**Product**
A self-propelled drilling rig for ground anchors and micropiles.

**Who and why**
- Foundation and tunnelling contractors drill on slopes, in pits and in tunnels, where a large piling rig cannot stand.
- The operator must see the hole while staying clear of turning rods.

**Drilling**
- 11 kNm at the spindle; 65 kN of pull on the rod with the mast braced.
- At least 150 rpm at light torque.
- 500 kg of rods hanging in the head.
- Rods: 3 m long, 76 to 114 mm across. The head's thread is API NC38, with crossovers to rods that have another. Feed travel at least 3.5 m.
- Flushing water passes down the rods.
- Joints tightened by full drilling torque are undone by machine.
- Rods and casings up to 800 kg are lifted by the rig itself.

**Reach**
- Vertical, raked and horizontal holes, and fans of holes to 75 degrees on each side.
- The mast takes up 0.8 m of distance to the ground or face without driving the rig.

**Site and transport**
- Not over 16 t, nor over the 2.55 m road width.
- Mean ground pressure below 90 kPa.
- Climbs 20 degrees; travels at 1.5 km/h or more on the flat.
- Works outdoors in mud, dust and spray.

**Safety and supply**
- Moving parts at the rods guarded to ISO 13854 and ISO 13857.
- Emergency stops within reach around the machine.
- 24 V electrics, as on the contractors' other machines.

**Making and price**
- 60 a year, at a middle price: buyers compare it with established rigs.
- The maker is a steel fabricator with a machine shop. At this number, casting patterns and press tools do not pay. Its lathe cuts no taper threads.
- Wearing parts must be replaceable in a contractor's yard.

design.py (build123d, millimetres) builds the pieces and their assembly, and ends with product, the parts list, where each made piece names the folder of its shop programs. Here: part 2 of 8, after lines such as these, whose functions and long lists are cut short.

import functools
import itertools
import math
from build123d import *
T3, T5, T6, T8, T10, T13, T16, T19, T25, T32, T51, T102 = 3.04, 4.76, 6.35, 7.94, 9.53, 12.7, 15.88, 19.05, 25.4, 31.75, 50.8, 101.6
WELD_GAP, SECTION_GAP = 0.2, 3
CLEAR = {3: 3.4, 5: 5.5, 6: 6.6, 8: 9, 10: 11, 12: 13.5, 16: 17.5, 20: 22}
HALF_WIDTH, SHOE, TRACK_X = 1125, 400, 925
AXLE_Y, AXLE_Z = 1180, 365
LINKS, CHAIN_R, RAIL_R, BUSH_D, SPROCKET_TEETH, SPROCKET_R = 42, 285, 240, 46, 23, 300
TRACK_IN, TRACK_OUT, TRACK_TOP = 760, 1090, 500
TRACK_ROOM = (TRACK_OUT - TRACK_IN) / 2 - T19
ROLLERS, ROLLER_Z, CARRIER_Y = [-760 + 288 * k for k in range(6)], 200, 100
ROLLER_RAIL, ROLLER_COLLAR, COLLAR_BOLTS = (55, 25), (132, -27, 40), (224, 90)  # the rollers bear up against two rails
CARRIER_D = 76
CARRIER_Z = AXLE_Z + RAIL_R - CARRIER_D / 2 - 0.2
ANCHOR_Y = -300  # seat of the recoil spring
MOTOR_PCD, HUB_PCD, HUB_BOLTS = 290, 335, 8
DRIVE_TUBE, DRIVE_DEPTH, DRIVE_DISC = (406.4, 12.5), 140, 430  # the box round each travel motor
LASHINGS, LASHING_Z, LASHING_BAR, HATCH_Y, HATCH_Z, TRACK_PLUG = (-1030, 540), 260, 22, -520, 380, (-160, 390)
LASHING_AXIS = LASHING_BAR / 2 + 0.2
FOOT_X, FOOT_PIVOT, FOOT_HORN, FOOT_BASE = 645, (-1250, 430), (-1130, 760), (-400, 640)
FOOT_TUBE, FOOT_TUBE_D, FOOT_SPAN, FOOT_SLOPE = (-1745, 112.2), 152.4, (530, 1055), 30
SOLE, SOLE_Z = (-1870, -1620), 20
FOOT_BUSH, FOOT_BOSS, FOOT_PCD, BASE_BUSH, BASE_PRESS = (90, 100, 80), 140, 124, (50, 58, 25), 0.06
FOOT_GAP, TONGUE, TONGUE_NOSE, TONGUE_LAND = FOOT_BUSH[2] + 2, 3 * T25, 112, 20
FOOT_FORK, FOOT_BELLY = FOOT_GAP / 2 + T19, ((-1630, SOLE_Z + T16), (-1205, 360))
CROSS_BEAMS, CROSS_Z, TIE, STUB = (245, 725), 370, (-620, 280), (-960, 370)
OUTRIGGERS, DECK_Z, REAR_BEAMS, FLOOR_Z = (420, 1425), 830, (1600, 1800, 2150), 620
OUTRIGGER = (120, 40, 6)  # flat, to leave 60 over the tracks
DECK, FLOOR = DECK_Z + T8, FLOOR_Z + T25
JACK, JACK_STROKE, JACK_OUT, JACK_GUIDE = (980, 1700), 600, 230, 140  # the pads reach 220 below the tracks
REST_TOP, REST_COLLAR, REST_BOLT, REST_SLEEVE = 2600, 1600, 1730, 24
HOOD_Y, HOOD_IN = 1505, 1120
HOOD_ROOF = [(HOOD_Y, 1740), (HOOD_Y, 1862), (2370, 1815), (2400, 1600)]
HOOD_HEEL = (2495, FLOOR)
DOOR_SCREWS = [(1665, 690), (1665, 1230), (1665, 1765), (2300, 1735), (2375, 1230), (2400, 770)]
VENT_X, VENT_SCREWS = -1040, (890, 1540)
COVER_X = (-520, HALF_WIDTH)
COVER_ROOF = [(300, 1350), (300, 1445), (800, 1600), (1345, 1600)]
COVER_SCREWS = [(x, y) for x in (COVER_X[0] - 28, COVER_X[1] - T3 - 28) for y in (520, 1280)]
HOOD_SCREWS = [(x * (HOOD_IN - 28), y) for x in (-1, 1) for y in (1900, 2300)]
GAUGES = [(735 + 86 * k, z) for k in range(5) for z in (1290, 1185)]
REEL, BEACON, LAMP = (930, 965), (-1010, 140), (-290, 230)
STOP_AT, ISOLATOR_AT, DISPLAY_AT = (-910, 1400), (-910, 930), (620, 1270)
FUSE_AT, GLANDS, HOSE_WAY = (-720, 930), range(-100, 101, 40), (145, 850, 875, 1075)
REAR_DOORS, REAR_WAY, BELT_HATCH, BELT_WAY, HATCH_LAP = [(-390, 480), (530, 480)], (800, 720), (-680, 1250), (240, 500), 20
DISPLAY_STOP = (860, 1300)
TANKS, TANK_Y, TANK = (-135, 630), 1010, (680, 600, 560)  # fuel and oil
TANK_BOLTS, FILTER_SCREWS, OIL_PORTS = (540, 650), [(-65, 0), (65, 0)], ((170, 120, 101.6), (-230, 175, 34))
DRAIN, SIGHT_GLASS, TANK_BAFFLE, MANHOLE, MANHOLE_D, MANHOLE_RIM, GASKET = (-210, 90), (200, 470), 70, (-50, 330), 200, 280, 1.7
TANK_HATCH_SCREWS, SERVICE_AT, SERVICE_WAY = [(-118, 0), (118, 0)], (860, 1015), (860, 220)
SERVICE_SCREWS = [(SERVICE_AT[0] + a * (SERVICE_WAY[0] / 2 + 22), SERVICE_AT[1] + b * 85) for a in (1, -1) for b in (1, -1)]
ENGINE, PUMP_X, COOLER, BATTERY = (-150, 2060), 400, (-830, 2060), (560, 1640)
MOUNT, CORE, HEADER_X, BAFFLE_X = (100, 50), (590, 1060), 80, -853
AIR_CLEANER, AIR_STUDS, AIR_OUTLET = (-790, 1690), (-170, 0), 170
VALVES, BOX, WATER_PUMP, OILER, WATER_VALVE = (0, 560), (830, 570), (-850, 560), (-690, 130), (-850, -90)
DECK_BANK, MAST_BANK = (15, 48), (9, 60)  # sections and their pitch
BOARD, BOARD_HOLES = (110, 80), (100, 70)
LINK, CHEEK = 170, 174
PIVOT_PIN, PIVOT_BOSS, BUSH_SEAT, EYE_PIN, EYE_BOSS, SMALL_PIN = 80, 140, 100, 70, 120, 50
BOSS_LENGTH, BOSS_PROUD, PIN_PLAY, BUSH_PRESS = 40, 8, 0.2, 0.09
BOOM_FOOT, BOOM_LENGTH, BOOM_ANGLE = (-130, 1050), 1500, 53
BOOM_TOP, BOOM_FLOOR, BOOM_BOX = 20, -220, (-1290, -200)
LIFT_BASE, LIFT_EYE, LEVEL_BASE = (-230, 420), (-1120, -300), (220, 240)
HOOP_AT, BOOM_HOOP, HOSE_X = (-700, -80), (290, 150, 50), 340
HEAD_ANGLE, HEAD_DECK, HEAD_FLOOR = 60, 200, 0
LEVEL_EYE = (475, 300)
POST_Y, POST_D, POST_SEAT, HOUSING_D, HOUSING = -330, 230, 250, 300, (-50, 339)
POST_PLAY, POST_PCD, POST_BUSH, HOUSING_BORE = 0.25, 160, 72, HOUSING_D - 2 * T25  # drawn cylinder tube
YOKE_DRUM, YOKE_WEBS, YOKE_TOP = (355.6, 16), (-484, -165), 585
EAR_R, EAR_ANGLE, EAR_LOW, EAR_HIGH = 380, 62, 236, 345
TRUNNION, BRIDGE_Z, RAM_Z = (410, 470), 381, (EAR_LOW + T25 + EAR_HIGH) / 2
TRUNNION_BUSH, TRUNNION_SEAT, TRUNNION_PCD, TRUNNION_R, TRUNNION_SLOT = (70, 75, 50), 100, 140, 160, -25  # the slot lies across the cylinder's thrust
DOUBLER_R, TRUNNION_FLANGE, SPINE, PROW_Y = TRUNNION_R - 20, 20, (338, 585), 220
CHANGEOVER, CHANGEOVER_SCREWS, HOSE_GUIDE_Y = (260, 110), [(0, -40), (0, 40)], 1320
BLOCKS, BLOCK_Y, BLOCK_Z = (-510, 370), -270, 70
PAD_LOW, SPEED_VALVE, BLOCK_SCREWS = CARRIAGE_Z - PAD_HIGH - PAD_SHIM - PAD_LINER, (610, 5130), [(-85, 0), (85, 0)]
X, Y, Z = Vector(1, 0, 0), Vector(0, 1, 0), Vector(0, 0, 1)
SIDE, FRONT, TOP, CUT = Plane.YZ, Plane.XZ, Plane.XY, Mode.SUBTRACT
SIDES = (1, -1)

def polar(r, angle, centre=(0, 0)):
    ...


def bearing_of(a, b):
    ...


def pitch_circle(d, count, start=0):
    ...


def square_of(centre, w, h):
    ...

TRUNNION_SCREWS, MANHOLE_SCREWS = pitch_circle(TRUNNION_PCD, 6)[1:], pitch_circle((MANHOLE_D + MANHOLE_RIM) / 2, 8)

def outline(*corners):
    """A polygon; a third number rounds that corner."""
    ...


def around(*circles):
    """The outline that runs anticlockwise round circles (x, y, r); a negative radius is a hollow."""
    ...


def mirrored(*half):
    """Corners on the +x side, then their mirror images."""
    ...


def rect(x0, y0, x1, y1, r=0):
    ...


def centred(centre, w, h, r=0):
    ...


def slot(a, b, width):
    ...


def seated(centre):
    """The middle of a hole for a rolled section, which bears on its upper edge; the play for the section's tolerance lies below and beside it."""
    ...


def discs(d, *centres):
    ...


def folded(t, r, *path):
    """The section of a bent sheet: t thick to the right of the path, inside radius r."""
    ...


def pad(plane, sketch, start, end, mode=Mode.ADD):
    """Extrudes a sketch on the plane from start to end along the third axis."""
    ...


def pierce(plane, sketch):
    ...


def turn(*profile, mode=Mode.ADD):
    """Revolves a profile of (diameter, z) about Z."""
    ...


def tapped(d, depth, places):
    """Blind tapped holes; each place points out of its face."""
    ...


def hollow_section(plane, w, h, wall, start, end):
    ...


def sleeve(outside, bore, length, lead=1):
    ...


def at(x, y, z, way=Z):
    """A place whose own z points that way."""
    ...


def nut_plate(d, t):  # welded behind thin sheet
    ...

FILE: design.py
def make_idler():
    half = [(60.2, 68), (130, 68), (150, 25), (400, 25), (420, 58), (2 * RAIL_R - 0.4, 58), (2 * RAIL_R - 0.4, 20), (2 * RAIL_R + 34, 18)]
    with BuildPart() as p:
        turn(*half, *[(d, -z) for d, z in half[::-1]])
    return p.part


def make_idler_yoke():
    back = ANCHOR_Y + AXLE_Y
    with BuildPart() as p:
        pad(SIDE, discs(60), -70, 70)
        for s in SIDES:
            pad(SIDE, centred((0, 0), 180, 90), *sorted((s * 68.4, s * (TRACK_ROOM - 0.5))))
            pad(SIDE, rect(0, -35, 300, 35), *sorted((s * 68.4, s * 100)))
        pad(FRONT, centred((0, 0), 200, 130, 15), 280, 320)
        pad(FRONT, discs(85), 320, back - 30)  # grease cylinder
        for y in range(345, 800, 50):  # recoil spring
            pad(FRONT, discs(140), y, y + 30)
        pad(FRONT, around((0, 0, 72), (-88, 0, 22), (88, 0, 22)), back - 30, back)  # the spring's seat passes between the idler guides
        pad(FRONT, discs(16, (-88, 0), (88, 0)), back - 30, back, CUT)
    return p.part


def make_roller():
    r = ROLLER_Z - AXLE_Z + RAIL_R - 0.2
    half = [(50.2, 85), (80, 85), (2 * r + 20, 80), (2 * r + 20, 58), (2 * r, 54), (2 * r, 20), (110, 16)]
    with BuildPart() as p:
        turn(*half, *[(d, -z) for d, z in half[::-1]])
    return p.part


def make_roller_shaft():  # the slots in its collars take up the welded frame's tolerance
    end, low, high = ROLLER_COLLAR
    with BuildPart() as p:
        pad(SIDE, discs(50), -end, end)
        for s in SIDES:
            pad(SIDE, rect(-65, low, 65, high, 6), *sorted((s * 85.3, s * end)))
        pierce(TOP, [slot((x - 2, y), (x + 2, y), CLEAR[16]) for x, y in square_of((0, 0), *COLLAR_BOLTS)])
    return p.part


def make_roller_rail():
    (w, t), (across, along) = ROLLER_RAIL, COLLAR_BOLTS
    with BuildPart() as p:
        pad(FRONT, rect(TRACK_ROOM - w, -t / 2, TRACK_ROOM, t / 2), ROLLERS[0] - 100, ROLLERS[-1] + 100)
        pierce(TOP, discs(16, *[(across / 2, y + s * along / 2) for y in ROLLERS for s in SIDES]))
    return p.part


def make_carrier_roller():
    with BuildPart() as p:
        pad(SIDE, discs(CARRIER_D), -65.7, 65.7)
        pierce(SIDE, discs(30.2))
    return p.part


def make_carrier_bracket():
    axle = (0, CARRIER_Z - TRACK_TOP - T13)
    with BuildPart() as p:
        pad(TOP, centred((0, 0), 270, 80, 10), 0, 12)
        for s in SIDES:
            pad(SIDE, around((*axle, 24), (-38, 12, 0), (38, 12, 0)), *sorted((s * 66, s * 90)))
        pad(SIDE, discs(30, axle), -66, 66)
        pierce(TOP, discs(CLEAR[12], (-115, 0), (115, 0)))
    return p.part


def make_track_outer_plate():
    with BuildPart() as p:
        pad(SIDE, outline((-1385, 165, 50), (860, 165, 30), (860, TRACK_TOP), (-1385, TRACK_TOP, 60)), 0, T19)
        pierce(SIDE, discs(60, TRACK_PLUG))
        pierce(SIDE, [centred((HATCH_Y, HATCH_Z), 130, 100, 25), *discs(10, (HATCH_Y - 95, HATCH_Z), (HATCH_Y + 95, HATCH_Z))])
    return p.part


def make_track_inner_plate():
    with BuildPart() as p:
        pad(SIDE, outline((-1385, 165, 50), (AXLE_Y, 165), (AXLE_Y, TRACK_TOP), (-1385, TRACK_TOP, 60)), 0, T19)
        pad(SIDE, discs(DRIVE_DISC, (AXLE_Y, AXLE_Z)), 0, T19)
        pierce(SIDE, discs(240.4, (AXLE_Y, AXLE_Z)))
        pierce(SIDE, discs(CLEAR[16], *[(AXLE_Y + y, AXLE_Z + z) for y, z in pitch_circle(MOTOR_PCD, HUB_BOLTS, 22.5)]))
    return p.part


def make_drive_housing():
    d, wall = DRIVE_TUBE
    with BuildPart() as p:
        pad(SIDE, discs(d), 0, DRIVE_DEPTH)
        pierce(SIDE, discs(d - 2 * wall))
    return p.part


def beam_window(y):
    return centred(seated((y, CROSS_Z)), 250 + SECTION_GAP, 200 + SECTION_GAP, 32)


def make_drive_cheek():  # ties the housing's inner end to the rear cross beam
    front = CROSS_BEAMS[1] - 135
    with BuildPart() as p:
        pad(SIDE, around((AXLE_Y, AXLE_Z, DRIVE_DISC / 2), (front, CROSS_Z + 120, 30), (front, CROSS_Z - 120, 30)), 0, T19)
        pierce(SIDE, [beam_window(CROSS_BEAMS[1]), *discs(350, (AXLE_Y, AXLE_Z))])
    return p.part


def make_track_top():
    with BuildPart() as p:
        pad(TOP, rect(-TRACK_ROOM - 8, -930, TRACK_ROOM + 8, 850), 0, T13)
        pierce(TOP, discs(12, (-115, CARRIER_Y), (115, CARRIER_Y)))
    return p.part


def make_spring_anchor():
    with BuildPart() as p:
        pad(FRONT, rect(-TRACK_ROOM, 295, TRACK_ROOM, TRACK_TOP), 0, T19)
        pierce(FRONT, discs(CLEAR[16], (-88, AXLE_Z), (88, AXLE_Z)))
    return p.part


def make_idler_guide():
    with BuildPart() as p:
        pad(FRONT, centred((0, 0), 40, 25), -150, 150)
    return p.part


def make_lashing_eye():
    loop = outline((-48, 0, 20), (48, 0, 20), (48, 140, 44), (-48, 140, 44)).outer_wire()
    with BuildPart() as p:
        sweep(Plane(loop @ 0, z_dir=loop % 0) * discs(LASHING_BAR)[0], loop)
    return p.part


def make_lashing_block():
    with BuildPart() as p:
        pad(SIDE, around((0, 0, 23), (-38, -LASHING_AXIS, 0), (38, -LASHING_AXIS, 0)), -28, 28)
        pierce(SIDE, slot((0, 0), (0, -LASHING_BAR), LASHING_BAR + 0.2))
    return p.part


def make_track_plug():
    catch = -T19 - 0.2  # its barb snaps behind the plate
    with BuildPart() as p:
        turn((56, catch - 6), (58, catch - 6), (61.2, catch), (59.6, catch), (59.6, 0), (76, 0), (72, 5), (0, 5), (0, 2), (56, 2))
    return p.part


def make_tensioner_hatch():
    with BuildPart() as p:
        pad(SIDE, centred((0, 0), 230, 150, 20), 0, T6)
        pierce(SIDE, discs(CLEAR[10], (-95, 0), (95, 0)))
    return p.part


# Main frame

def make_frame_cheek():
    w, h, wall = OUTRIGGER
    front = [(-760, 205, 30), (1000, 205, 200), (1500, 400, 200), (2230, 480, 20), (2230, FLOOR_Z), (1500, FLOOR_Z), (1500, DECK_Z), (-330, DECK_Z), (-370, 390, 100), (-760, 355, 30)]
    with BuildPart() as p:
        pad(SIDE, outline(*front), 0, T25)
        pad(SIDE, around((*BOOM_FOOT, 110), (-330, DECK_Z, 0), (200, DECK_Z, 0)), 0, T25)
        pierce(SIDE, discs(PIVOT_BOSS + WELD_GAP, BOOM_FOOT) + discs(EYE_BOSS + WELD_GAP, LIFT_BASE))
        pierce(SIDE, [beam_window(y) for y in CROSS_BEAMS])
        pierce(SIDE, tie_window())
        pierce(SIDE, [centred((OUTRIGGERS[0], DECK_Z), w + SECTION_GAP, 2 * h, 2 * wall), rect(OUTRIGGERS[1] - (w + SECTION_GAP) / 2, DECK_Z - h, 1600, 900, 2 * wall)])
        pierce(SIDE, [centred((y, FLOOR_Z), 80 + SECTION_GAP, 200, 20) for y in REAR_BEAMS])
        pierce(SIDE, slot((700, 650), (1100, 650), 160))  # hose way
    return p.part


def make_frame_web():
    with BuildPart() as p:
        pad(FRONT, rect(-CHEEK, 220, CHEEK, DECK_Z - 10), 0, T19)
        pierce(FRONT, centred((0, 650), 200, 160, 40))
    return p.part


def make_cross_beam():
    with BuildPart() as p:
        hollow_section(SIDE, 250, 200, 16, -TRACK_IN, TRACK_IN)
    return p.part


def make_front_tie():
    with BuildPart() as p:
        hollow_section(SIDE, 200, 100, 10, -TRACK_IN, TRACK_IN)
    return p.part


def make_outrigger():
    with BuildPart() as p:
        hollow_section(SIDE, *OUTRIGGER, -1090, 1090)
    return p.part


def make_rear_beam():
    with BuildPart() as p:
        hollow_section(SIDE, 80, 100, 10, -1090, 1090)
    return p.part


def tie_window():
    return centred(seated(TIE), 200 + SECTION_GAP, 100 + SECTION_GAP, 20)


def make_foot_tongue():
    with BuildPart() as p:
        pad(SIDE, around((*FOOT_PIVOT, TONGUE_NOSE), (-960, 220, 40), (-480, 220, 40), (-360, 500, 40), (*FOOT_BASE, 55), (-500, 600, -50)), 0, T25)
        pierce(SIDE, [*discs(FOOT_BOSS + SECTION_GAP, seated(FOOT_PIVOT)), *discs(BASE_BUSH[1], FOOT_BASE), tie_window()])
    return p.part


def make_tongue_cheek():  # one on each face, welded all round, so that the three plates twist as one bar
    r = 40 - TONGUE_LAND
    with BuildPart() as p:
        pad(SIDE, around((*FOOT_PIVOT, TONGUE_NOSE - TONGUE_LAND), (-960, 220, r), (-500, 220, r), (-520, 400, 40), (-860, 480, 40)), 0, T25)
        pierce(SIDE, [*discs(FOOT_BOSS + SECTION_GAP, seated(FOOT_PIVOT)), tie_window()])
    return p.part


def make_tongue_boss():
    with BuildPart() as p:
        sleeve(FOOT_BOSS, *FOOT_BUSH[1:])
    return p.part


def make_foot_bush():
    bore, outside, length = FOOT_BUSH
    with BuildPart() as p:
        sleeve(outside + BUSH_PRESS, bore, length)
        pad(TOP, discs(bore + 2), length / 2 - 3, length / 2 + 3, CUT)  # grease groove
    return p.part


def make_base_bush():
    bore, outside, length = BASE_BUSH
    with BuildPart() as p:
        sleeve(outside + BASE_PRESS, bore, length, 0.5)
    return p.part


def make_tongue_stub():
    with BuildPart() as p:
        hollow_section(SIDE, 160, 160, 10, 0, TRACK_IN - FOOT_X - TONGUE / 2)
    return p.part


def deck_screws():
    """The M10 bolts that go through the decks into nut plates."""
    units = bank_screws(DECK_BANK, VALVES) + square_of(WATER_PUMP, 400, 560) + square_of(OILER, 110, 200) + square_of(WATER_VALVE, 300, 80)
    return units, [point for x in TANKS for point in square_of((x, TANK_Y), *TANK_BOLTS)]


def deck(s, front):
    path = [(0, T8), (HALF_WIDTH, T8), (HALF_WIDTH, -60)] if s > 0 else [(-HALF_WIDTH, -60), (-HALF_WIDTH, T8), (0, T8)]
    with BuildPart() as p:
        pad(FRONT, folded(T8, 18, *path), front, HOOD_Y - 10)
        pierce(TOP, rect(-570, front - 30, 30, COVER_ROOF[0][0] - 10, 20))
        pierce(TOP, discs(8, *COVER_SCREWS, *square_of(BOX, 330, 140)) + discs(CLEAR[10], *sum(deck_screws(), [])))
        pierce(TOP, discs(80, *[(x + DRAIN[0], TANK_Y + DRAIN[1]) for x in TANKS]))
    return p.part


def make_left_deck():
    return deck(1, COVER_ROOF[0][0] - 10)


def make_right_deck():
    return deck(-1, -210)


def make_engine_floor():
    with BuildPart() as p:
        pad(TOP, rect(1 - HOOD_IN, HOOD_Y - 5, HOOD_IN - 1, HOOD_HEEL[0] + 5, 10), 0, T25)
        for s in SIDES:
            pierce(TOP, discs(90, (s * JACK[0], JACK[1])) + discs(16, *square_of((s * JACK[0], JACK[1]), 150, 60)))
        pierce(TOP, discs(16, *square_of(ENGINE, 700, 480)) + discs(10, *square_of(COOLER, 170, 480), *HOOD_SCREWS))
        pierce(TOP, discs(10, (BATTERY[0] - 290, BATTERY[1] + 60), (BATTERY[0] + 290, BATTERY[1] + 60)))
    return p.part


def make_rest_post():
    with BuildPart() as p:
        hollow_section(TOP, 120, 120, 6, 0, REST_TOP - DECK)
        pierce(SIDE, discs(REST_SLEEVE + 0.5, (seated((0, 0))[1], REST_BOLT - DECK)))
    return p.part


def make_rest_sleeve():  # through the post; it takes the cross bolt's clamping force
    half = 60 + (SECTION_GAP - WELD_GAP) / 2
    with BuildPart() as p:
        pad(SIDE, discs(REST_SLEEVE), -half, half)
        pierce(SIDE, discs(REST_SLEEVE - 7))
    return p.part


def make_rest_collar():
    with BuildPart() as p:
        hollow_section(TOP, 132 + SECTION_GAP, 132 + SECTION_GAP, 6, 0, 160)
        pierce(SIDE, discs(CLEAR[16], (0, REST_BOLT - REST_COLLAR)))
    return p.part


def make_rest_fork():
    with BuildPart() as p:
        pad(FRONT, outline(*mirrored((70, -60, 20), (225, 10, 20), (232, 165, 8), (205, 165, 8), (190, 70, 15))), 0, T13)
    return p.part


def make_rest_saddle():
    with BuildPart() as p:
        pad(TOP, centred((0, 0), 340, 120), 0, T13)
    return p.part


# Feet

def slope_point(along, above=0):
    """A point on the top of the foot's arm, measured from its toe."""
    return polar(above, FOOT_SLOPE + 90, polar(along, FOOT_SLOPE, (-1780, 205)))


def make_foot_arm():
    with BuildPart() as p:
        pad(SIDE, around((*FOOT_PIVOT, 85), (*FOOT_HORN, 55)), 0, T19)
        pad(SIDE, outline(slope_point(600), slope_point(0), (-1780, 140), (-1690, 110), (-1690, SOLE_Z + T16), *FOOT_BELLY), 0, T19)
        pierce(SIDE, discs(FOOT_BUSH[0] + 0.1, FOOT_PIVOT) + discs(SMALL_PIN, FOOT_HORN) + discs(FOOT_TUBE_D + SECTION_GAP, seated(FOOT_TUBE)))
        pierce(SIDE, discs(10, *[(FOOT_PIVOT[0] + y, FOOT_PIVOT[1] + z) for y, z in pitch_circle(FOOT_PCD, 3)]))
    return p.part


def make_foot_strap():  # one above and one below close the arm to a box
    with BuildPart() as p:
        pad(TOP, rect(9 - FOOT_FORK, 0, FOOT_FORK - 9, 420), -T10 / 2, T10 / 2)
    return p.part


def make_horn_strap():
    with BuildPart() as p:
        pad(TOP, rect(9 - FOOT_FORK, -95, FOOT_FORK - 9, 95, 8), 0, T10)
    return p.part


def make_foot_gusset():
    with BuildPart() as p:
        pad(TOP, outline((0, 0), (210, 0), (80, 170, 10), (0, 170)), -T10 / 2, T10 / 2)
    return p.part


def make_foot_tube():
    with BuildPart() as p:
        pad(SIDE, discs(FOOT_TUBE_D), 0, FOOT_SPAN[1] - FOOT_SPAN[0])
        pierce(SIDE, discs(FOOT_TUBE_D - 20))
    return p.part


def make_foot_end():
    with BuildPart() as p:
        pad(SIDE, around((*FOOT_TUBE, FOOT_TUBE_D / 2 + 10), (SOLE[0] + 15, SOLE_Z + T16, 0), (SOLE[1] - 15, SOLE_Z + T16, 0)), 0, T10)
        pierce(SIDE, discs(90, FOOT_TUBE) + [rect(SOLE[0], 0, SOLE[1], SOLE_Z + T16)])
    return p.part


def make_foot_sole():
    with BuildPart() as p:
        pad(TOP, rect(-20, SOLE[0], FOOT_SPAN[1] - FOOT_SPAN[0] + 20, SOLE[1], 10), 0, T16)
    return p.part


def make_foot_cleat():
    length, teeth = FOOT_SPAN[1] - FOOT_SPAN[0], 15
    edge = [(length * (k + f) / teeth, z) for k in range(teeth) for f, z in ((0, 9), (0.3, 0), (0.7, 0))]
    with BuildPart() as p:
        pad(FRONT, outline(*edge, (length, 9), (length, SOLE_Z), (0, SOLE_Z)), 0, T13)
    return p.part


def make_jack_barrel():
    home = JACK_GUIDE + JACK_STROKE + 50.5
    with BuildPart() as p:
        pad(TOP, centred((0, 0), 190, 110, 15), 0, 20)
        pad(TOP, discs(100), 0, home + 24.5)
        pad(TOP, discs(85), JACK_GUIDE - 0.5, home, CUT)
        pad(TOP, discs(70.2), 0, JACK_GUIDE, CUT)
        pierce(TOP, discs(CLEAR[16], *square_of((0, 0), 150, 60)))
    return p.part


def make_jack_rod():
    piston = JACK_GUIDE + JACK_STROKE
    with BuildPart() as p:
        turn((0, -JACK_OUT), (70, -JACK_OUT), (70, piston), (84.8, piston), (84.8, piston + 50), (0, piston + 50))
        tapped(20, 35, [at(0, 0, -JACK_OUT, -Z)])
    return p.part


def make_jack_pad():
    with BuildPart() as p:
        turn((22, 16), (48, 16), (48, 0), (270, 0), (270, 14), (100, 36), (22, 36))
    return p.part


# Power pack

def make_engine():
    with BuildPart() as p:
        pad(SIDE, outline(*mirrored((130, 40, 20), (150, 200), (220, 260, 20), (200, 480), (140, 540), (140, 760, 10), (100, 770), (100, 850, 30))), -400, 400)
        pad(SIDE, discs(450, (0, 330)), 400, PUMP_X - ENGINE[0])  # SAE 3 flywheel housing
        for x in (-350, 350):
            pad(SIDE, rect(-280, MOUNT[1], 280, MOUNT[1] + 24), x - 45, x + 45)
            pad(SIDE, outline(*mirrored((200, MOUNT[1] + 24), (160, 270))), x - 15, x + 15)
        pad(SIDE, discs(110, (-180, 660)), -330, 330)  # exhaust manifold
        pad(SIDE, discs(270, (-215, 900)), -330, 330)  # catalyst and filter
        pad(FRONT, discs(170, (120, 740)), -300, -130)  # turbocharger
        pad(TOP, discs(80, (-150, -215)), 1000, 1260)
        extrude(Pos(-150, -215, 1282) * Rot(0, -35, 0) * discs(92)[0], 4)  # rain flap
        pad(SIDE, discs(140, (-245, 520)), -400, -220)  # alternator
        pad(SIDE, discs(110, (-250, 300)), 150, 400)  # starter
        pad(SIDE, discs(170, (0, 330), (0, 600)), -450, -400)
        pad(SIDE, discs(60, (0, 600)), -540, -450)
        pad(SIDE, [Pos(0, 600) * Rot(0, 0, 360 * k / 7) * outline((15, -8), (270, -70, 20), (270, 70, 20), (15, 8)) for k in range(7)], -535, -520)
        pad(TOP, discs(CLEAR[16], *square_of((0, 0), 700, 480)), 0, MOUNT[1] + 24, CUT)
        tapped(12, 25, [at(PUMP_X - ENGINE[0], y, 330 + z, X) for y, z in pitch_circle(400, 4, 45)])
    return p.part


def make_engine_mount():
    d, high = MOUNT
    with BuildPart() as p:
        turn((0, -22), (16, -22), (16, 0), (d, 0), (d, 5), (d - 12, high / 2), (d, high - 5), (d, high), (0, high))
        tapped(16, 25, [at(0, 0, high)])
    return p.part


def make_pump_stack():
    with BuildPart() as p:
        turn((0, 0), (440, 0), (440, 16), (220, 16), (180, 50), (0, 50))
        for z in (50, 260):  # load-sensing piston pumps on SAE C pads
            pad(TOP, centred((0, 0), 190, 200, 45), z, z + 195)
            pad(TOP, centred((-115, 0), 60, 90, 8), z + 60, z + 170)
        pad(TOP, discs(130), 245, 260)
        pad(TOP, centred((0, 0), 110, 120, 30), 455, 540)  # gear pump
        pierce(TOP, discs(CLEAR[12], *pitch_circle(400, 4, 45)))
    return p.part


def make_air_cleaner():
    with BuildPart() as p:
        pad(SIDE, discs(200, (-125, 0)), -250, 250)
        pad(SIDE, discs(220, (-125, 0)), -290, -230)
        pad(SIDE, discs(110, (-125, 20)), 250, 480)
        for x in AIR_STUDS:
            pad(SIDE, around((-125, 0, 108), (0, -70, 0), (0, 70, 0)), x - 20, x + 20)
            pad(FRONT, discs(12, (x, 0)), 0, 20)
        pad(FRONT, discs(76, (AIR_OUTLET, 0)), -60, 35)
    return p.part


def make_cooler():
    with BuildPart() as p:
        pad(TOP, centred((0, 0), 210, 560, 10), 0, 12)
        pad(SIDE, rect(-CORE[0] / 2, 12, CORE[0] / 2, CORE[1], 25), -60, 60)
        pad(TOP, centred((HEADER_X, 0), 170, 300, 25), CORE[1], CORE[1] + 90)  # header tank
        pad(TOP, discs(60, (HEADER_X, 0)), CORE[1] + 90, CORE[1] + 118)
        pad(SIDE, [rect(y, 130, y + 14, 960) for y in range(-260, 260, 36)], -60, -50, CUT)
        pad(SIDE, discs(590, (0, 600)), 60, 170)
        pad(SIDE, discs(575, (0, 600)), 60, 170, CUT)
        pad(TOP, discs(CLEAR[10], *square_of((0, 0), 170, 480)), 0, 12, CUT)
    return p.part


def make_battery():
    with BuildPart() as p:
        pad(TOP, centred((0, 0), 260, 175, 8), 0, 205)
        pad(TOP, discs(18, (-95, -55), (95, -55)), 205, 225)
    return p.part


def make_battery_frame():
    with BuildPart() as p:
        pad(TOP, centred((0, 0), 560, 215, 10), 0, T13)
        pierce(TOP, centred((0, 0), 520.4, 175.4, 6))
    return p.part


def make_battery_bar():
    with BuildPart() as p:
        pad(TOP, centred((0, 0), 620, 40, 8), 0, T6)
        pierce(TOP, discs(CLEAR[10], (-290, 0), (290, 0)))
    return p.part


def make_tank_base():
    with BuildPart() as p:
        pad(TOP, centred((0, 0), TANK[0] + 20, TANK[1] + 90, 10), 0, T5)
        pierce(TOP, discs(CLEAR[10], *square_of((0, 0), *TANK_BOLTS)) + discs(22, DRAIN))
    return p.part


def make_tank_shell():
    w, d, h = TANK
    with BuildPart() as p:
        pad(FRONT, folded(T5, 8, (-w / 2, 0), (-w / 2, h), (w / 2, h), (w / 2, 0)), -d / 2, d / 2)
        pierce(TOP, discs(90))
    return p.part


def tank_end(ports=()):
    w, _, h = TANK
    with BuildPart() as p:
        pad(FRONT, outline(*mirrored((w / 2 - T5 - 0.2, 0), (w / 2 - T5 - 0.2, h - T5 - 0.2, 8))), 0, T5)
        for x, z, d in ports:
            pierce(FRONT, discs(d + WELD_GAP, (x, z)))
    return p.part


def make_tank_end():
    return tank_end()


def make_oil_tank_back():
    return tank_end([*OIL_PORTS, (*SIGHT_GLASS, 22), (*MANHOLE, MANHOLE_D)])


def make_tank_baffle():  # the returning oil goes round its front to the suction side
    with BuildPart() as p:
        pad(SIDE, outline((-440, 0), (-30, 0), (0, 30), (0, 420), (-440, 420, 20)), 0, T5)
    return p.part


def make_tank_boss():
    return nut_plate(18, T19)


def make_sight_glass():
    with BuildPart() as p:
        turn((12, -12), (18, -12), (18, 0), (26, 0), (26, 3), (0, 3), (0, 0), (12, 0))
        pad(TOP, outline(*pitch_circle(22 / math.cos(math.pi / 6), 6)), 3, 9)
    return p.part


def manhole_disc(t, screw, opening=0):
    with BuildPart() as p:
        pad(TOP, discs(MANHOLE_RIM), 0, t)
        pierce(TOP, discs(screw, *MANHOLE_SCREWS) + (discs(opening) if opening else []))
    return p.part


def make_manhole_ring():
    return manhole_disc(T13, 8, MANHOLE_D)


def make_manhole_gasket():
    return manhole_disc(2, CLEAR[8], MANHOLE_D)


def make_manhole_cover():
    return manhole_disc(T6, CLEAR[8])


def make_suction_valve():
    d = OIL_PORTS[0][2]
    with BuildPart() as p:
        turn((d, -35), (130, -35), (130, 55), (d - 8, 55), (d - 8, 0), (d, 0))
        pad(FRONT, discs(30, (0, 25)), -90, -60)
        pad(FRONT, slot((0, 25), (0, 110), 24), -98, -90)  # lever
    return p.part


def spigot(d):
    with BuildPart() as p:
        pad(FRONT, discs(d), -15, 60)
        pierce(FRONT, discs(d - 8))
    return p.part


def make_suction_spigot():
    return spigot(OIL_PORTS[0][2])


def make_return_spigot():
    return spigot(OIL_PORTS[1][2])


def make_filter_flange():
    with BuildPart() as p:
        pad(TOP, discs(160), 0, T16)
        pierce(TOP, discs(90) + discs(8, *FILTER_SCREWS))
    return p.part


def make_tank_filter():
    with BuildPart() as p:
        turn((0, -520), (86, -520), (86, 0), (155, 0), (155, 10), (100, 10), (100, 70), (80, 85), (0, 85))
        pad(FRONT, discs(44, (0, 42)), -85, 0)
        pierce(TOP, discs(CLEAR[8], *FILTER_SCREWS))
    return p.part


def bank_half(count, pitch):
    return (count - 1) * pitch / 2 + 40


def bank_screws(bank, centre=(0, 0)):
    return square_of(centre, 2 * bank_half(*bank) + 60, 120)


def valve_bank(count, pitch):
    half, sections = bank_half(count, pitch), [pitch * (k - (count - 1) / 2) for k in range(count)]
    with BuildPart() as p:
        pad(TOP, centred((0, 0), 2 * half + 100, 160, 10), 0, 12)
        pad(SIDE, rect(-70, 12, 70, 150), -half, half)
        pad(FRONT, discs(40, *[(x, 75) for x in sections]), -120, 120)
        pad(TOP, discs(26, *[(x, y) for x in sections for y in (-35, 35)]), 150, 175)
        pad(TOP, discs(CLEAR[10], *bank_screws((count, pitch))), 0, 12, CUT)
    return p.part


def make_deck_valve_bank():
    return valve_bank(*DECK_BANK)


def make_valve_bank():
    return valve_bank(*MAST_BANK)


def make_control_box():
    with BuildPart() as p:
        pad(TOP, centred((0, 0), 360, 170, 8), 0, 4)
        pad(TOP, centred((0, 0), 300, 170, 8), 4, 100)
        pad(TOP, centred((0, 0), 292, 162, 4), 4, 100, CUT)
        pad(TOP, discs(16, *square_of((0, 0), 280, 150)), 4, 100)
        pad(TOP, discs(7, *square_of((-72, 0), *BOARD_HOLES)) + discs(12, (65, -50), (65, 50)), 4, 16)
        pad(TOP, discs(3, *square_of((-72, 0), *BOARD_HOLES)) + discs(5, (65, -50), (65, 50)), 5, 16, CUT)
        pad(TOP, discs(5, *square_of((0, 0), 280, 150)), 84, 100, CUT)
        pad(FRONT, [Pos(x, 65) * outline(*pitch_circle(31, 6)) for x in GLANDS], -103, -85)  # cable glands M25
        pad(FRONT, discs(16, *[(x, 65) for x in GLANDS]), -103, -80, CUT)
        pierce(TOP, discs(CLEAR[8], *square_of((0, 0), 330, 140)))
    return p.part


def make_control_lid():
    with BuildPart() as p:
        pad(TOP, centred((0, 0), 300, 170, 8), 0, 4)
        pierce(TOP, discs(CLEAR[5], *square_of((0, 0), 280, 150)))
    return p.part


def make_stop_board():
    with BuildPart() as p:
        pad(TOP, centred((0, 0), *BOARD), 0, 1.6)
        pierce(TOP, discs(3.2, *square_of((0, 0), *BOARD_HOLES)))
    return p.part


def make_controller():
    with BuildPart() as p:
        pad(TOP, centred((0, 0), 120, 120, 8), 0, 4)
        pad(TOP, centred((0, 0), 120, 80, 8), 4, 36)
        pad(TOP, [centred((x, 0), 24, 60, 4) for x in (-25, 25)], 36, 48)  # keyed sockets
        pierce(TOP, discs(CLEAR[5], (0, -50), (0, 50)))
    return p.part


# Hood, front cover and what stands on them

def hood_window(margin):
    return outline((1690 - margin, 715 - margin, 40), (2000, 715 - margin), (2378 + margin, 790 - margin, 40), (2350 + margin, 1230), (2280 + margin, 1712 + margin, 60), (1690 - margin, 1742 + margin, 40))


def make_hood_side():
    front = HOOD_Y - 6
    with BuildPart() as p:
        pad(SIDE, outline((front, 640, 40), (1550, 520, 30), (1950, 520, 200), (2512, 615, 30), (2408, 1600), (2377, 1822, 70), (front, 1869, 66)), 0, T5)
        pierce(SIDE, [hood_window(0), *discs(CLEAR[8], *DOOR_SCREWS)])
    return p.part


def make_hood_roof():
    with BuildPart() as p:
        pad(SIDE, folded(T3, 60, *HOOD_ROOF), -HOOD_IN, HOOD_IN)
        roof_holes(HOOD_ROOF, discs(110, (ENGINE[0] - 150, ENGINE[1] - 215 - HOOD_Y), (COOLER[0] + HEADER_X, COOLER[1] - HOOD_Y)) + discs(CLEAR[12], BEACON))
        roof_holes(HOOD_ROOF, [slot((x, 300), (x, 700), 24) for x in range(200, 900, 60)])
    return p.part


def hose_notch(margin):  # open below, so that the hood lifts off over the hoses
    left, _, right, top = HOSE_WAY
    return rect(left - margin, 0, right + margin, top + margin, 30 + margin)


def hatch_screws(centre, way):
    return square_of(centre, way[0] + 2 * HATCH_LAP, way[1] - 120)


def make_hood_front():
    with BuildPart() as p:
        pad(FRONT, rect(-HOOD_IN, FLOOR, HOOD_IN, HOOD_ROOF[0][1]), 0, T3)
        pierce(FRONT, [centred((VENT_X, 1215), 80, 590, 10), hose_notch(0), centred(BELT_HATCH, *BELT_WAY, 25), *discs(90, (AIR_CLEANER[0] + AIR_OUTLET, AIR_CLEANER[1]))])
        pierce(FRONT, discs(CLEAR[12], STOP_AT, ISOLATOR_AT, FUSE_AT, *[(AIR_CLEANER[0] + x, AIR_CLEANER[1]) for x in AIR_STUDS]) + discs(CLEAR[8], *[(VENT_X, z) for z in VENT_SCREWS]))
        pierce(FRONT, discs(CLEAR[8], *hatch_screws(BELT_HATCH, BELT_WAY)))
    return p.part


def make_edge_trim():  # keeps hoses and cables off the sheet's edge
    with BuildPart() as p:
        pad(FRONT, hose_notch(0), 0, T3)
        for y in (-3, T3):
            pad(FRONT, hose_notch(5), y, y + 3)
        pierce(FRONT, hose_notch(-3))
        pierce(FRONT, rect(0, 0, HOOD_IN, HOSE_WAY[1] + 2))
    return p.part


def make_hose_sill():  # stands on the floor, and closes the hood's notch under the hoses
    left, top, right, _ = HOSE_WAY
    with BuildPart() as p:
        pad(FRONT, rect(left + 3, FLOOR, right - 3, top), 0, T10)
    return p.part


def hatch(way, *louvres):
    with BuildPart() as p:
        pad(TOP, centred((0, 0), way[0] + 4 * HATCH_LAP, way[1] + 2 * HATCH_LAP, 20), 0, T3)
        pierce(TOP, [*discs(CLEAR[8], *hatch_screws((0, 0), way)), *louvres])
    return p.part


def make_rear_door():  # the two open on the engine and the pumps
    return hatch(REAR_WAY, *[slot((s * 40, y), (s * 360, y), 24) for s in SIDES for y in range(-300, 301, 50)])


def make_belt_hatch():  # opens on the belt, the alternator and the main fuse
    return hatch(BELT_WAY)


def make_hood_back():
    length = math.dist(HOOD_ROOF[-1], HOOD_HEEL) - 1
    with BuildPart() as p:
        pad(TOP, rect(-HOOD_IN, 0.15, HOOD_IN, length), -T3, 0)
        for door in REAR_DOORS:
            pierce(TOP, [centred(door, *REAR_WAY, 25), *discs(CLEAR[8], *hatch_screws(door, REAR_WAY))])
        pierce(TOP, [slot((50 - HOOD_IN, y), (BAFFLE_X - 40, y), 36) for y in range(140, 860, 60)])
    return p.part


def make_cooler_baffle():  # with its return, it lets only outside air reach the cooler
    room = outline((HOOD_Y, FLOOR), HOOD_HEEL, HOOD_ROOF[3], (*HOOD_ROOF[2], 60 + T3), HOOD_ROOF[1]).outer_wire()
    front, back = (COOLER[1] - s * (CORE[0] / 2 + 3) for s in SIDES)
    with BuildPart() as p:
        pad(SIDE, Face(room.offset_2d(-T3 - WELD_GAP / 2, Kind.INTERSECTION)), 0, T3)
        pierce(SIDE, outline((0, 0), (back, 0), (back, FLOOR + CORE[1] + 3, 28), (front, FLOOR + CORE[1] + 3), (front, REST_TOP), (0, REST_TOP)))
    return p.part


def make_baffle_return():
    (y0, z0), (y1, z1) = HOOD_ROOF[1:3]
    y = COOLER[1] - CORE[0] / 2 - 3
    with BuildPart() as p:
        pad(FRONT, rect(-HOOD_IN, FLOOR + 3, BAFFLE_X + T3, z0 + (z1 - z0) * (y - y0) / (y1 - y0) - T3 - WELD_GAP / 2), y - T3, y)
    return p.part


def make_hood_door():
    with BuildPart() as p:
        pad(SIDE, hood_window(50), 0, T3)
        pierce(SIDE, discs(CLEAR[8], *DOOR_SCREWS))
        for z in range(880, 1700, 46):
            back = 2330 - 0.11 * (z - 880)
            pierce(SIDE, [slot((1780, z), (1980, z), 32), slot((2030, z), (back, z), 32)])
    return p.part


def make_hood_vent():
    with BuildPart() as p:
        pad(FRONT, centred((0, 1215), 116, 700, 12), 0, T3)
        pierce(FRONT, [slot((-24, z), (24, z), 22) for z in range(945, 1500, 54)] + discs(CLEAR[8], *[(0, z) for z in VENT_SCREWS]))
    return p.part


def sill(length, holes, screw):
    with BuildPart() as p:
        pad(FRONT, outline((0, 0), (50, 0), (50, 5), (5, 5), (5, 50), (0, 50)), -length / 2, length / 2)
        pierce(TOP, discs(CLEAR[screw], (28, -holes / 2), (28, holes / 2)))
    return p.part


def make_hood_sill():
    return sill(520, HOOD_SCREWS[1][1] - HOOD_SCREWS[0][1], 10)


def make_cover_sill():
    return sill(860, COVER_SCREWS[1][1] - COVER_SCREWS[0][1], 8)


def on_roof(path, x, along):
    a, b = path[1:3]
    return Pos(x, *polar(along, bearing_of(a, b), a)) * Rot(bearing_of(a, b), 0, 0)


def roof_holes(path, sketch):
    extrude([on_roof(path, 0, 0) * face for face in sketch], 10, both=True, mode=CUT)

def make_cover_roof():
    with BuildPart() as p:
        pad(SIDE, folded(T3, 60, *COVER_ROOF), COVER_X[0] + T3, COVER_X[1] - T3)
        roof_holes(COVER_ROOF, discs(CLEAR[12], LAMP))
        for x in TANKS:
            pierce(TOP, [Pos(x, TANK_Y) * hole for hole in discs(190) + discs(CLEAR[8], *TANK_HATCH_SCREWS)])
    return p.part


def make_tank_hatch():  # over each filler and filter
    with BuildPart() as p:
        pad(TOP, centred((0, 0), 270, 230, 20), 0, T3)
        pierce(TOP, discs(CLEAR[8], *TANK_HATCH_SCREWS))
    return p.part


def make_hatch_ring():
    with BuildPart() as p:
        pad(TOP, discs(262), -T10, 0)
        pierce(TOP, discs(192) + discs(8, *TANK_HATCH_SCREWS))
    return p.part


def make_service_door():  # reaches the control box and the cover's own bolts
    with BuildPart() as p:
        pad(SIDE, centred(SERVICE_AT, SERVICE_WAY[0] + 80, SERVICE_WAY[1] + 30, 20), 0, T3)
        pierce(SIDE, discs(CLEAR[8], *SERVICE_SCREWS))
    return p.part


def cover_side():
    (front, _), (_, brow), (ridge, top), (back, _) = COVER_ROOF
    return outline((front - 4, DECK), (back, DECK), (back, top + 4), (ridge, top + 4, 66), (front - 4, brow + 3, 66))


def make_cover_right_side():
    with BuildPart() as p:
        pad(SIDE, cover_side(), 0, T3)
        pierce(SIDE, [slot((700, z), (1150, z), 22) for z in range(1000, 1300, 50)])
    return p.part


def make_cover_left_side():
    with BuildPart() as p:
        pad(SIDE, cover_side(), 0, T3)
        pierce(SIDE, centred(DISPLAY_AT, 250, 160, 8))
        pierce(SIDE, discs(CLEAR[6], *square_of(DISPLAY_AT, 275, 150)) + discs(CLEAR[12], DISPLAY_STOP))
        pierce(SIDE, [centred(SERVICE_AT, *SERVICE_WAY, 25), *discs(CLEAR[8], *SERVICE_SCREWS)])
    return p.part


def make_cover_post():
    with BuildPart() as p:
        pad(FRONT, rect(0, DECK, 70, COVER_ROOF[0][1]), 0, T3)
    return p.part


def make_gauge_panel():
    with BuildPart() as p:
        pad(FRONT, rect(680, DECK, COVER_X[1] - T3, COVER_ROOF[0][1]), 0, T3)
        pierce(FRONT, discs(CLEAR[12], *GAUGES) + discs(CLEAR[20], REEL))
    return p.part



def make_gauge():
    with BuildPart() as p:
        turn((0, -20), (12, -20), (12, 0), (78, 0), (78, 24), (82, 24), (82, 32), (72, 32), (72, 28), (0, 28))
        pad(TOP, Rot(0, 0, 40) * outline((-8, -2.5), (32, 0), (-8, 2.5)), 28, 29)
    return p.part


def make_cable_reel():
    with BuildPart() as p:
        turn((0, -28), (20, -28), (20, 0), (90, 0), (90, 14), (330, 14), (340, 40), (340, 100), (320, 122), (296, 122), (288, 114), (236, 114), (226, 126), (70, 132), (60, 140), (0, 140))
        pad(TOP, outline((-40, -70), (-215, -45, 10), (-215, 45, 10), (-40, 70)), 40, 136)
        pad(TOP, [Rot(0, 0, a) * rect(25, -7, 150, 7) for a in (-90, -30, 30, 90)], 110, 134)  # spokes
    return p.part


def make_beacon():
    with BuildPart() as p:
        turn((0, -22), (12, -22), (12, 0), (110, 0), (110, 22), (100, 22), (94, 105, 20), (0, 105))
    return p.part


def make_work_lamp():
    with BuildPart() as p:
        turn((0, -20), (12, -20), (12, 0), (40, 0), (40, 20), (0, 20))
        pad(FRONT, centred((0, 62), 100, 90, 18), -30, 30)
        pad(FRONT, centred((0, 62), 84, 74, 12), -30, -26, CUT)
    return p.part


def make_stop_button():
    with BuildPart() as p:
        turn((0, -24), (12, -24), (12, 0), (72, 0), (72, 38), (30, 38), (30, 50), (52, 52), (52, 62, 6), (0, 66))
    return p.part


def make_isolator():
    with BuildPart() as p:
        turn((0, -20), (12, -20), (12, 0), (74, 0), (66, 34), (0, 34))
        pad(TOP, slot((0, -36), (0, 36), 18), 34, 58)
    return p.part


def make_fuse_holder():
    with BuildPart() as p:
        turn((0, -18), (12, -18), (12, 0), (0, 0))
        pad(TOP, centred((0, 0), 70, 36, 6), 0, 32)
    return p.part


def make_display():
    with BuildPart() as p:
        pad(SIDE, centred((0, 0), 296, 180, 14), -45, 0)
        pad(SIDE, [centred((y, z), 24, 20, 4) for y in (-106, 106) for z in range(-56, 57, 28)] + [centred((0, 0), 170, 130, 3)], 0, 2)
        tapped(6, 12, [at(0, y, z, X) for y, z in square_of((0, 0), 275, 150)])
    return p.part


def make_flushing_pump():
    with BuildPart() as p:
        pad(TOP, centred((0, 0), 450, 610, 15), 0, 12)
        for y in (-190, 190):
            pad(FRONT, outline(*mirrored((170, 12), (170, 45), (120, 45), (120, 250))), y - 10, y + 10)
        pad(SIDE, outline((-230, 250, 20), (260, 250, 40), (260, 500, 90), (0, 500, 60), (-60, 420), (-230, 420, 20)), -150, 150)
        pad(FRONT, discs(75, (-95, 335), (0, 335), (95, 335)), -285, -230)  # three plungers
        pad(SIDE, discs(60, (-215, 240)), -190, 190)
        pad(TOP, discs(110, (60, -150)), 420, 520)  # pulsation damper
        pad(SIDE, rect(-210, 520, 140, 590, 12), -60, 190)
        pad(FRONT, discs(150, (-130, 590)), -60, 230)  # hydraulic motor
        pad(FRONT, discs(205, (-130, 590)), -110, -60)
        pad(FRONT, discs(70, (-130, 590)), -135, -110)
        pad(TOP, centred((-120, 110), 90, 120, 10), 480, 540)
        pad(TOP, discs(CLEAR[10], *square_of((0, 0), 400, 560)), 0, 12, CUT)
    return p.part


def make_line_oiler():
    with BuildPart() as p:
        pad(TOP, centred((0, 0), 150, 240, 12), 0, 12)
        pad(TOP, discs(40, (-35, 0), (35, 0)), 12, 235)
        pad(TOP, centred((0, 0), 135, 150, 25), 235, 560)
        pad(TOP, discs(60), 560, 595)
        pad(TOP, discs(CLEAR[10], *square_of((0, 0), 110, 200)), 0, 12, CUT)
    return p.part


def make_water_valve():
    with BuildPart() as p:
        pad(TOP, centred((0, 0), 340, 115, 10), 0, 12)
        pad(TOP, [centred((x, 0), 30, 40) for x in (-90, 90)], 12, 70)
        pad(SIDE, discs(50, (0, 85)), -160, 230)
        for x in (-70, 110):
            pad(SIDE, [Pos(0, 85) * outline(*pitch_circle(88, 6))], x - 45, x + 45)
            pad(TOP, discs(22, (x, 0)), 100, 150)
            pad(TOP, slot((x, 0), (x + 110, 0), 26), 150, 158)
        pad(TOP, discs(CLEAR[10], *square_of((0, 0), 300, 80)), 0, 12, CUT)
    return p.part


# Boom

def make_boom_side():  # deep at the foot, where the levelling cylinder pulls on its horn, and hollow under the nose for the post housing
    with BuildPart() as p:
        pad(SIDE, around((-BOOM_LENGTH, 0, 100), (-1950, -1020, -1000), (*LIFT_EYE, 90), (-760, -535, -300), (-130, 65, 300), (*LEVEL_BASE, 85), (-340, 800, -700)), 0, T25)
        pierce(SIDE, discs(PIVOT_BOSS + WELD_GAP, (0, 0), (-BOOM_LENGTH, 0)) + discs(EYE_BOSS + WELD_GAP, LIFT_EYE, LEVEL_BASE))
    return p.part


def make_boom_web():
    with BuildPart() as p:
        pad(TOP, rect(T25 - LINK, BOOM_BOX[0], LINK - T25, BOOM_BOX[1]), 0, T16)
    return p.part


def make_boom_bulkhead():
    with BuildPart() as p:
        pad(FRONT, rect(T25 - LINK, BOOM_FLOOR + T16, LINK - T25, BOOM_TOP - T16), 0, T16)
        pierce(FRONT, discs(80, (0, (BOOM_FLOOR + BOOM_TOP) / 2)))
    return p.part


def hoop(reach, high, r):
    with BuildPart() as p:
        with BuildLine() as path:
            FilletPolyline((0, 0), (reach, 0), (reach, high), (0, high), radius=r)
        with BuildSketch(SIDE):
            Circle(10)
        sweep(path=path.line)
    return p.part


def make_boom_hoop():  # the hoses slide through it
    return hoop(*BOOM_HOOP)


# Swing head and yoke

def make_head_cheek():
    with BuildPart() as p:
        pad(SIDE, around((0, 0, 110), (470, 125, 75), (560, HEAD_DECK, 0), (-450, HEAD_DECK, 0), (-420, 20, 30)), 0, T25)
        pierce(SIDE, discs(PIVOT_BOSS + WELD_GAP, (0, 0)) + discs(10, *[(CHANGEOVER[0] + y, CHANGEOVER[1]) for _, y in CHANGEOVER_SCREWS]))
    return p.part


def trunnion_slot(s):
    return 90 - s * (90 - TRUNNION_SLOT)


def keyhole(place):
    """A trunnion comes in by the slot, and its bearing's spigot then fills the round."""
    pierce(TOP, place * discs(TRUNNION_SEAT)[0])
    pierce(TOP, place * slot((0, 0), (2 * TRUNNION_R, 0), TRUNNION_BUSH[0] + 2))


def trunnion_seats():
    for s in SIDES:
        keyhole(Pos(s * TRUNNION[0], TRUNNION[1]) * Rot(0, 0, trunnion_slot(s)))


def make_seat_doubler():  # centred on the seat by a mandrel, and welded all round
    with BuildPart() as p:
        pad(TOP, discs(2 * DOUBLER_R), -T25, 0)
        keyhole(Location())
        pierce(TOP, discs(12, *TRUNNION_SCREWS))
    return p.part


def make_trunnion_bearing():
    bore, d, low, top = TRUNNION_BUSH[1], TRUNNION_SEAT - 0.3, -2 * T25, TRUNNION_FLANGE
    with BuildPart() as p:
        turn((bore, low + 1), (bore + 2, low), (d - 2, low), (d, low + 1), (d, 0), (170, 0), (170, top - 2), (166, top), (bore + 2, top), (bore, top - 1))
        pierce(TOP, discs(CLEAR[12], *TRUNNION_SCREWS))
    return p.part


def make_trunnion_bush():
    bore, outside, length = TRUNNION_BUSH
    with BuildPart() as p:
        sleeve(outside + BUSH_PRESS, bore, length, 0.5)
    return p.part


def make_changeover_valve():
    with BuildPart() as p:
        pad(TOP, centred((0, 0), 80, 120, 4), 0, 50)
        pad(SIDE, discs(44, (0, 25)), -75, 75)  # solenoid and spring cap
        pierce(TOP, discs(CLEAR[10], *CHANGEOVER_SCREWS))
    return p.part


def make_head_deck():
    x, y = TRUNNION
    with BuildPart() as p:
        pad(TOP, around((0, POST_Y, 245), (400, 80, -150), (x, y, TRUNNION_R), (150, 620, 20), (-150, 620, 20), (-x, y, TRUNNION_R), (-400, 80, -150)), 0, T25)
        pierce(TOP, [*discs(HOUSING_D + SECTION_GAP, seated((0, POST_Y))), rect(-112, SPINE[0] + T25, 112, 700, 30)])
        trunnion_seats()
    return p.part


def make_head_floor():
    with BuildPart() as p:
        pad(TOP, outline(*mirrored((140, -145, 20), (140, -220), (CHEEK, -220), (CHEEK, -440), (90, -520, 60))), 0, T25)
        pierce(TOP, discs(HOUSING_D + SECTION_GAP, seated((0, POST_Y))))
    return p.part


def make_post_housing():
    high, seat = HOUSING[1] - HOUSING[0], POST_BUSH + 2
    half = [(HOUSING_BORE, seat), (POST_SEAT, seat), (POST_SEAT, 0), (HOUSING_D, 0)]
    with BuildPart() as p:
        turn(*half, *[(d, high - z) for d, z in half[::-1]])
        pad(FRONT, discs(8, (0, high / 2)), -HOUSING_D, 0, CUT)  # grease
    return p.part


def make_head_spine():
    with BuildPart() as p:
        pad(SIDE, rect(SPINE[0] + T25, HEAD_DECK + T25, SPINE[1], BRIDGE_Z), 0, T25)
        pierce(SIDE, discs(EYE_BOSS + WELD_GAP, LEVEL_EYE))
    return p.part


def make_head_web():
    with BuildPart() as p:
        pad(FRONT, rect(-LINK, HEAD_DECK + T25, LINK, BRIDGE_Z), 0, T25)
    return p.part


def make_head_prow():  # with the web, it closes a box between deck and bridge that takes the swing cylinders' couple
    half = LINK - 20
    with BuildPart() as p:
        pad(TOP, folded(T16, 28, (-half, SPINE[0]), (0, PROW_Y), (half, SPINE[0])), HEAD_DECK + T25, BRIDGE_Z)
    return p.part


def make_head_bridge():
    x, y = TRUNNION
    with BuildPart() as p:
        pad(TOP, around((x, y, TRUNNION_R), (150, 620, 20), (-150, 620, 20), (-x, y, TRUNNION_R), (-230, 160, 40), (0, POST_Y, -480), (230, 160, 40)), 0, T25)
        pierce(TOP, rect(-112, 530, 112, 700, 30))
        trunnion_seats()
    return p.part


def block_bracket(x):
    middle = abs(x) - CHEEK - T25
    with BuildPart() as p:
        pad(TOP, outline((0, -95), (middle + 115, -95, 15), (middle + 115, 110, 15), (0, 110)), -T13 / 2, T13 / 2)
        pierce(TOP, [centred((middle, 0), 130, 130, 15), *discs(10, (middle - 85, 0), (middle + 85, 0))])
    return p.part


def make_right_block_bracket():
    return block_bracket(BLOCKS[0])


def make_left_block_bracket():
    return block_bracket(BLOCKS[1])


def make_hose_block():
    with BuildPart() as p:
        pad(TOP, centred((0, 0), 210, 190, 6), 0, 50)
        pad(TOP, [Pos(x, y) * outline(*pitch_circle(32, 6)) for x in (-45, 0, 45) for y in (-60, 0, 60)], 50, 68)
        pierce(TOP, discs(CLEAR[10], *BLOCK_SCREWS))
    return p.part


def make_dust_cap():
    with BuildPart() as p:
        turn((0, 0), (38, 0), (38, 20), (32, 24), (0, 24))
        pad(TOP, outline(*pitch_circle(31.9, 6)), 0, 18, CUT)  # tight on the union's hexagon
    return p.part


def post_ends():
    return HOUSING[0] - (EAR_HIGH - HOUSING[1]) - 0.3, YOKE_TOP + T25 + BOSS_PROUD
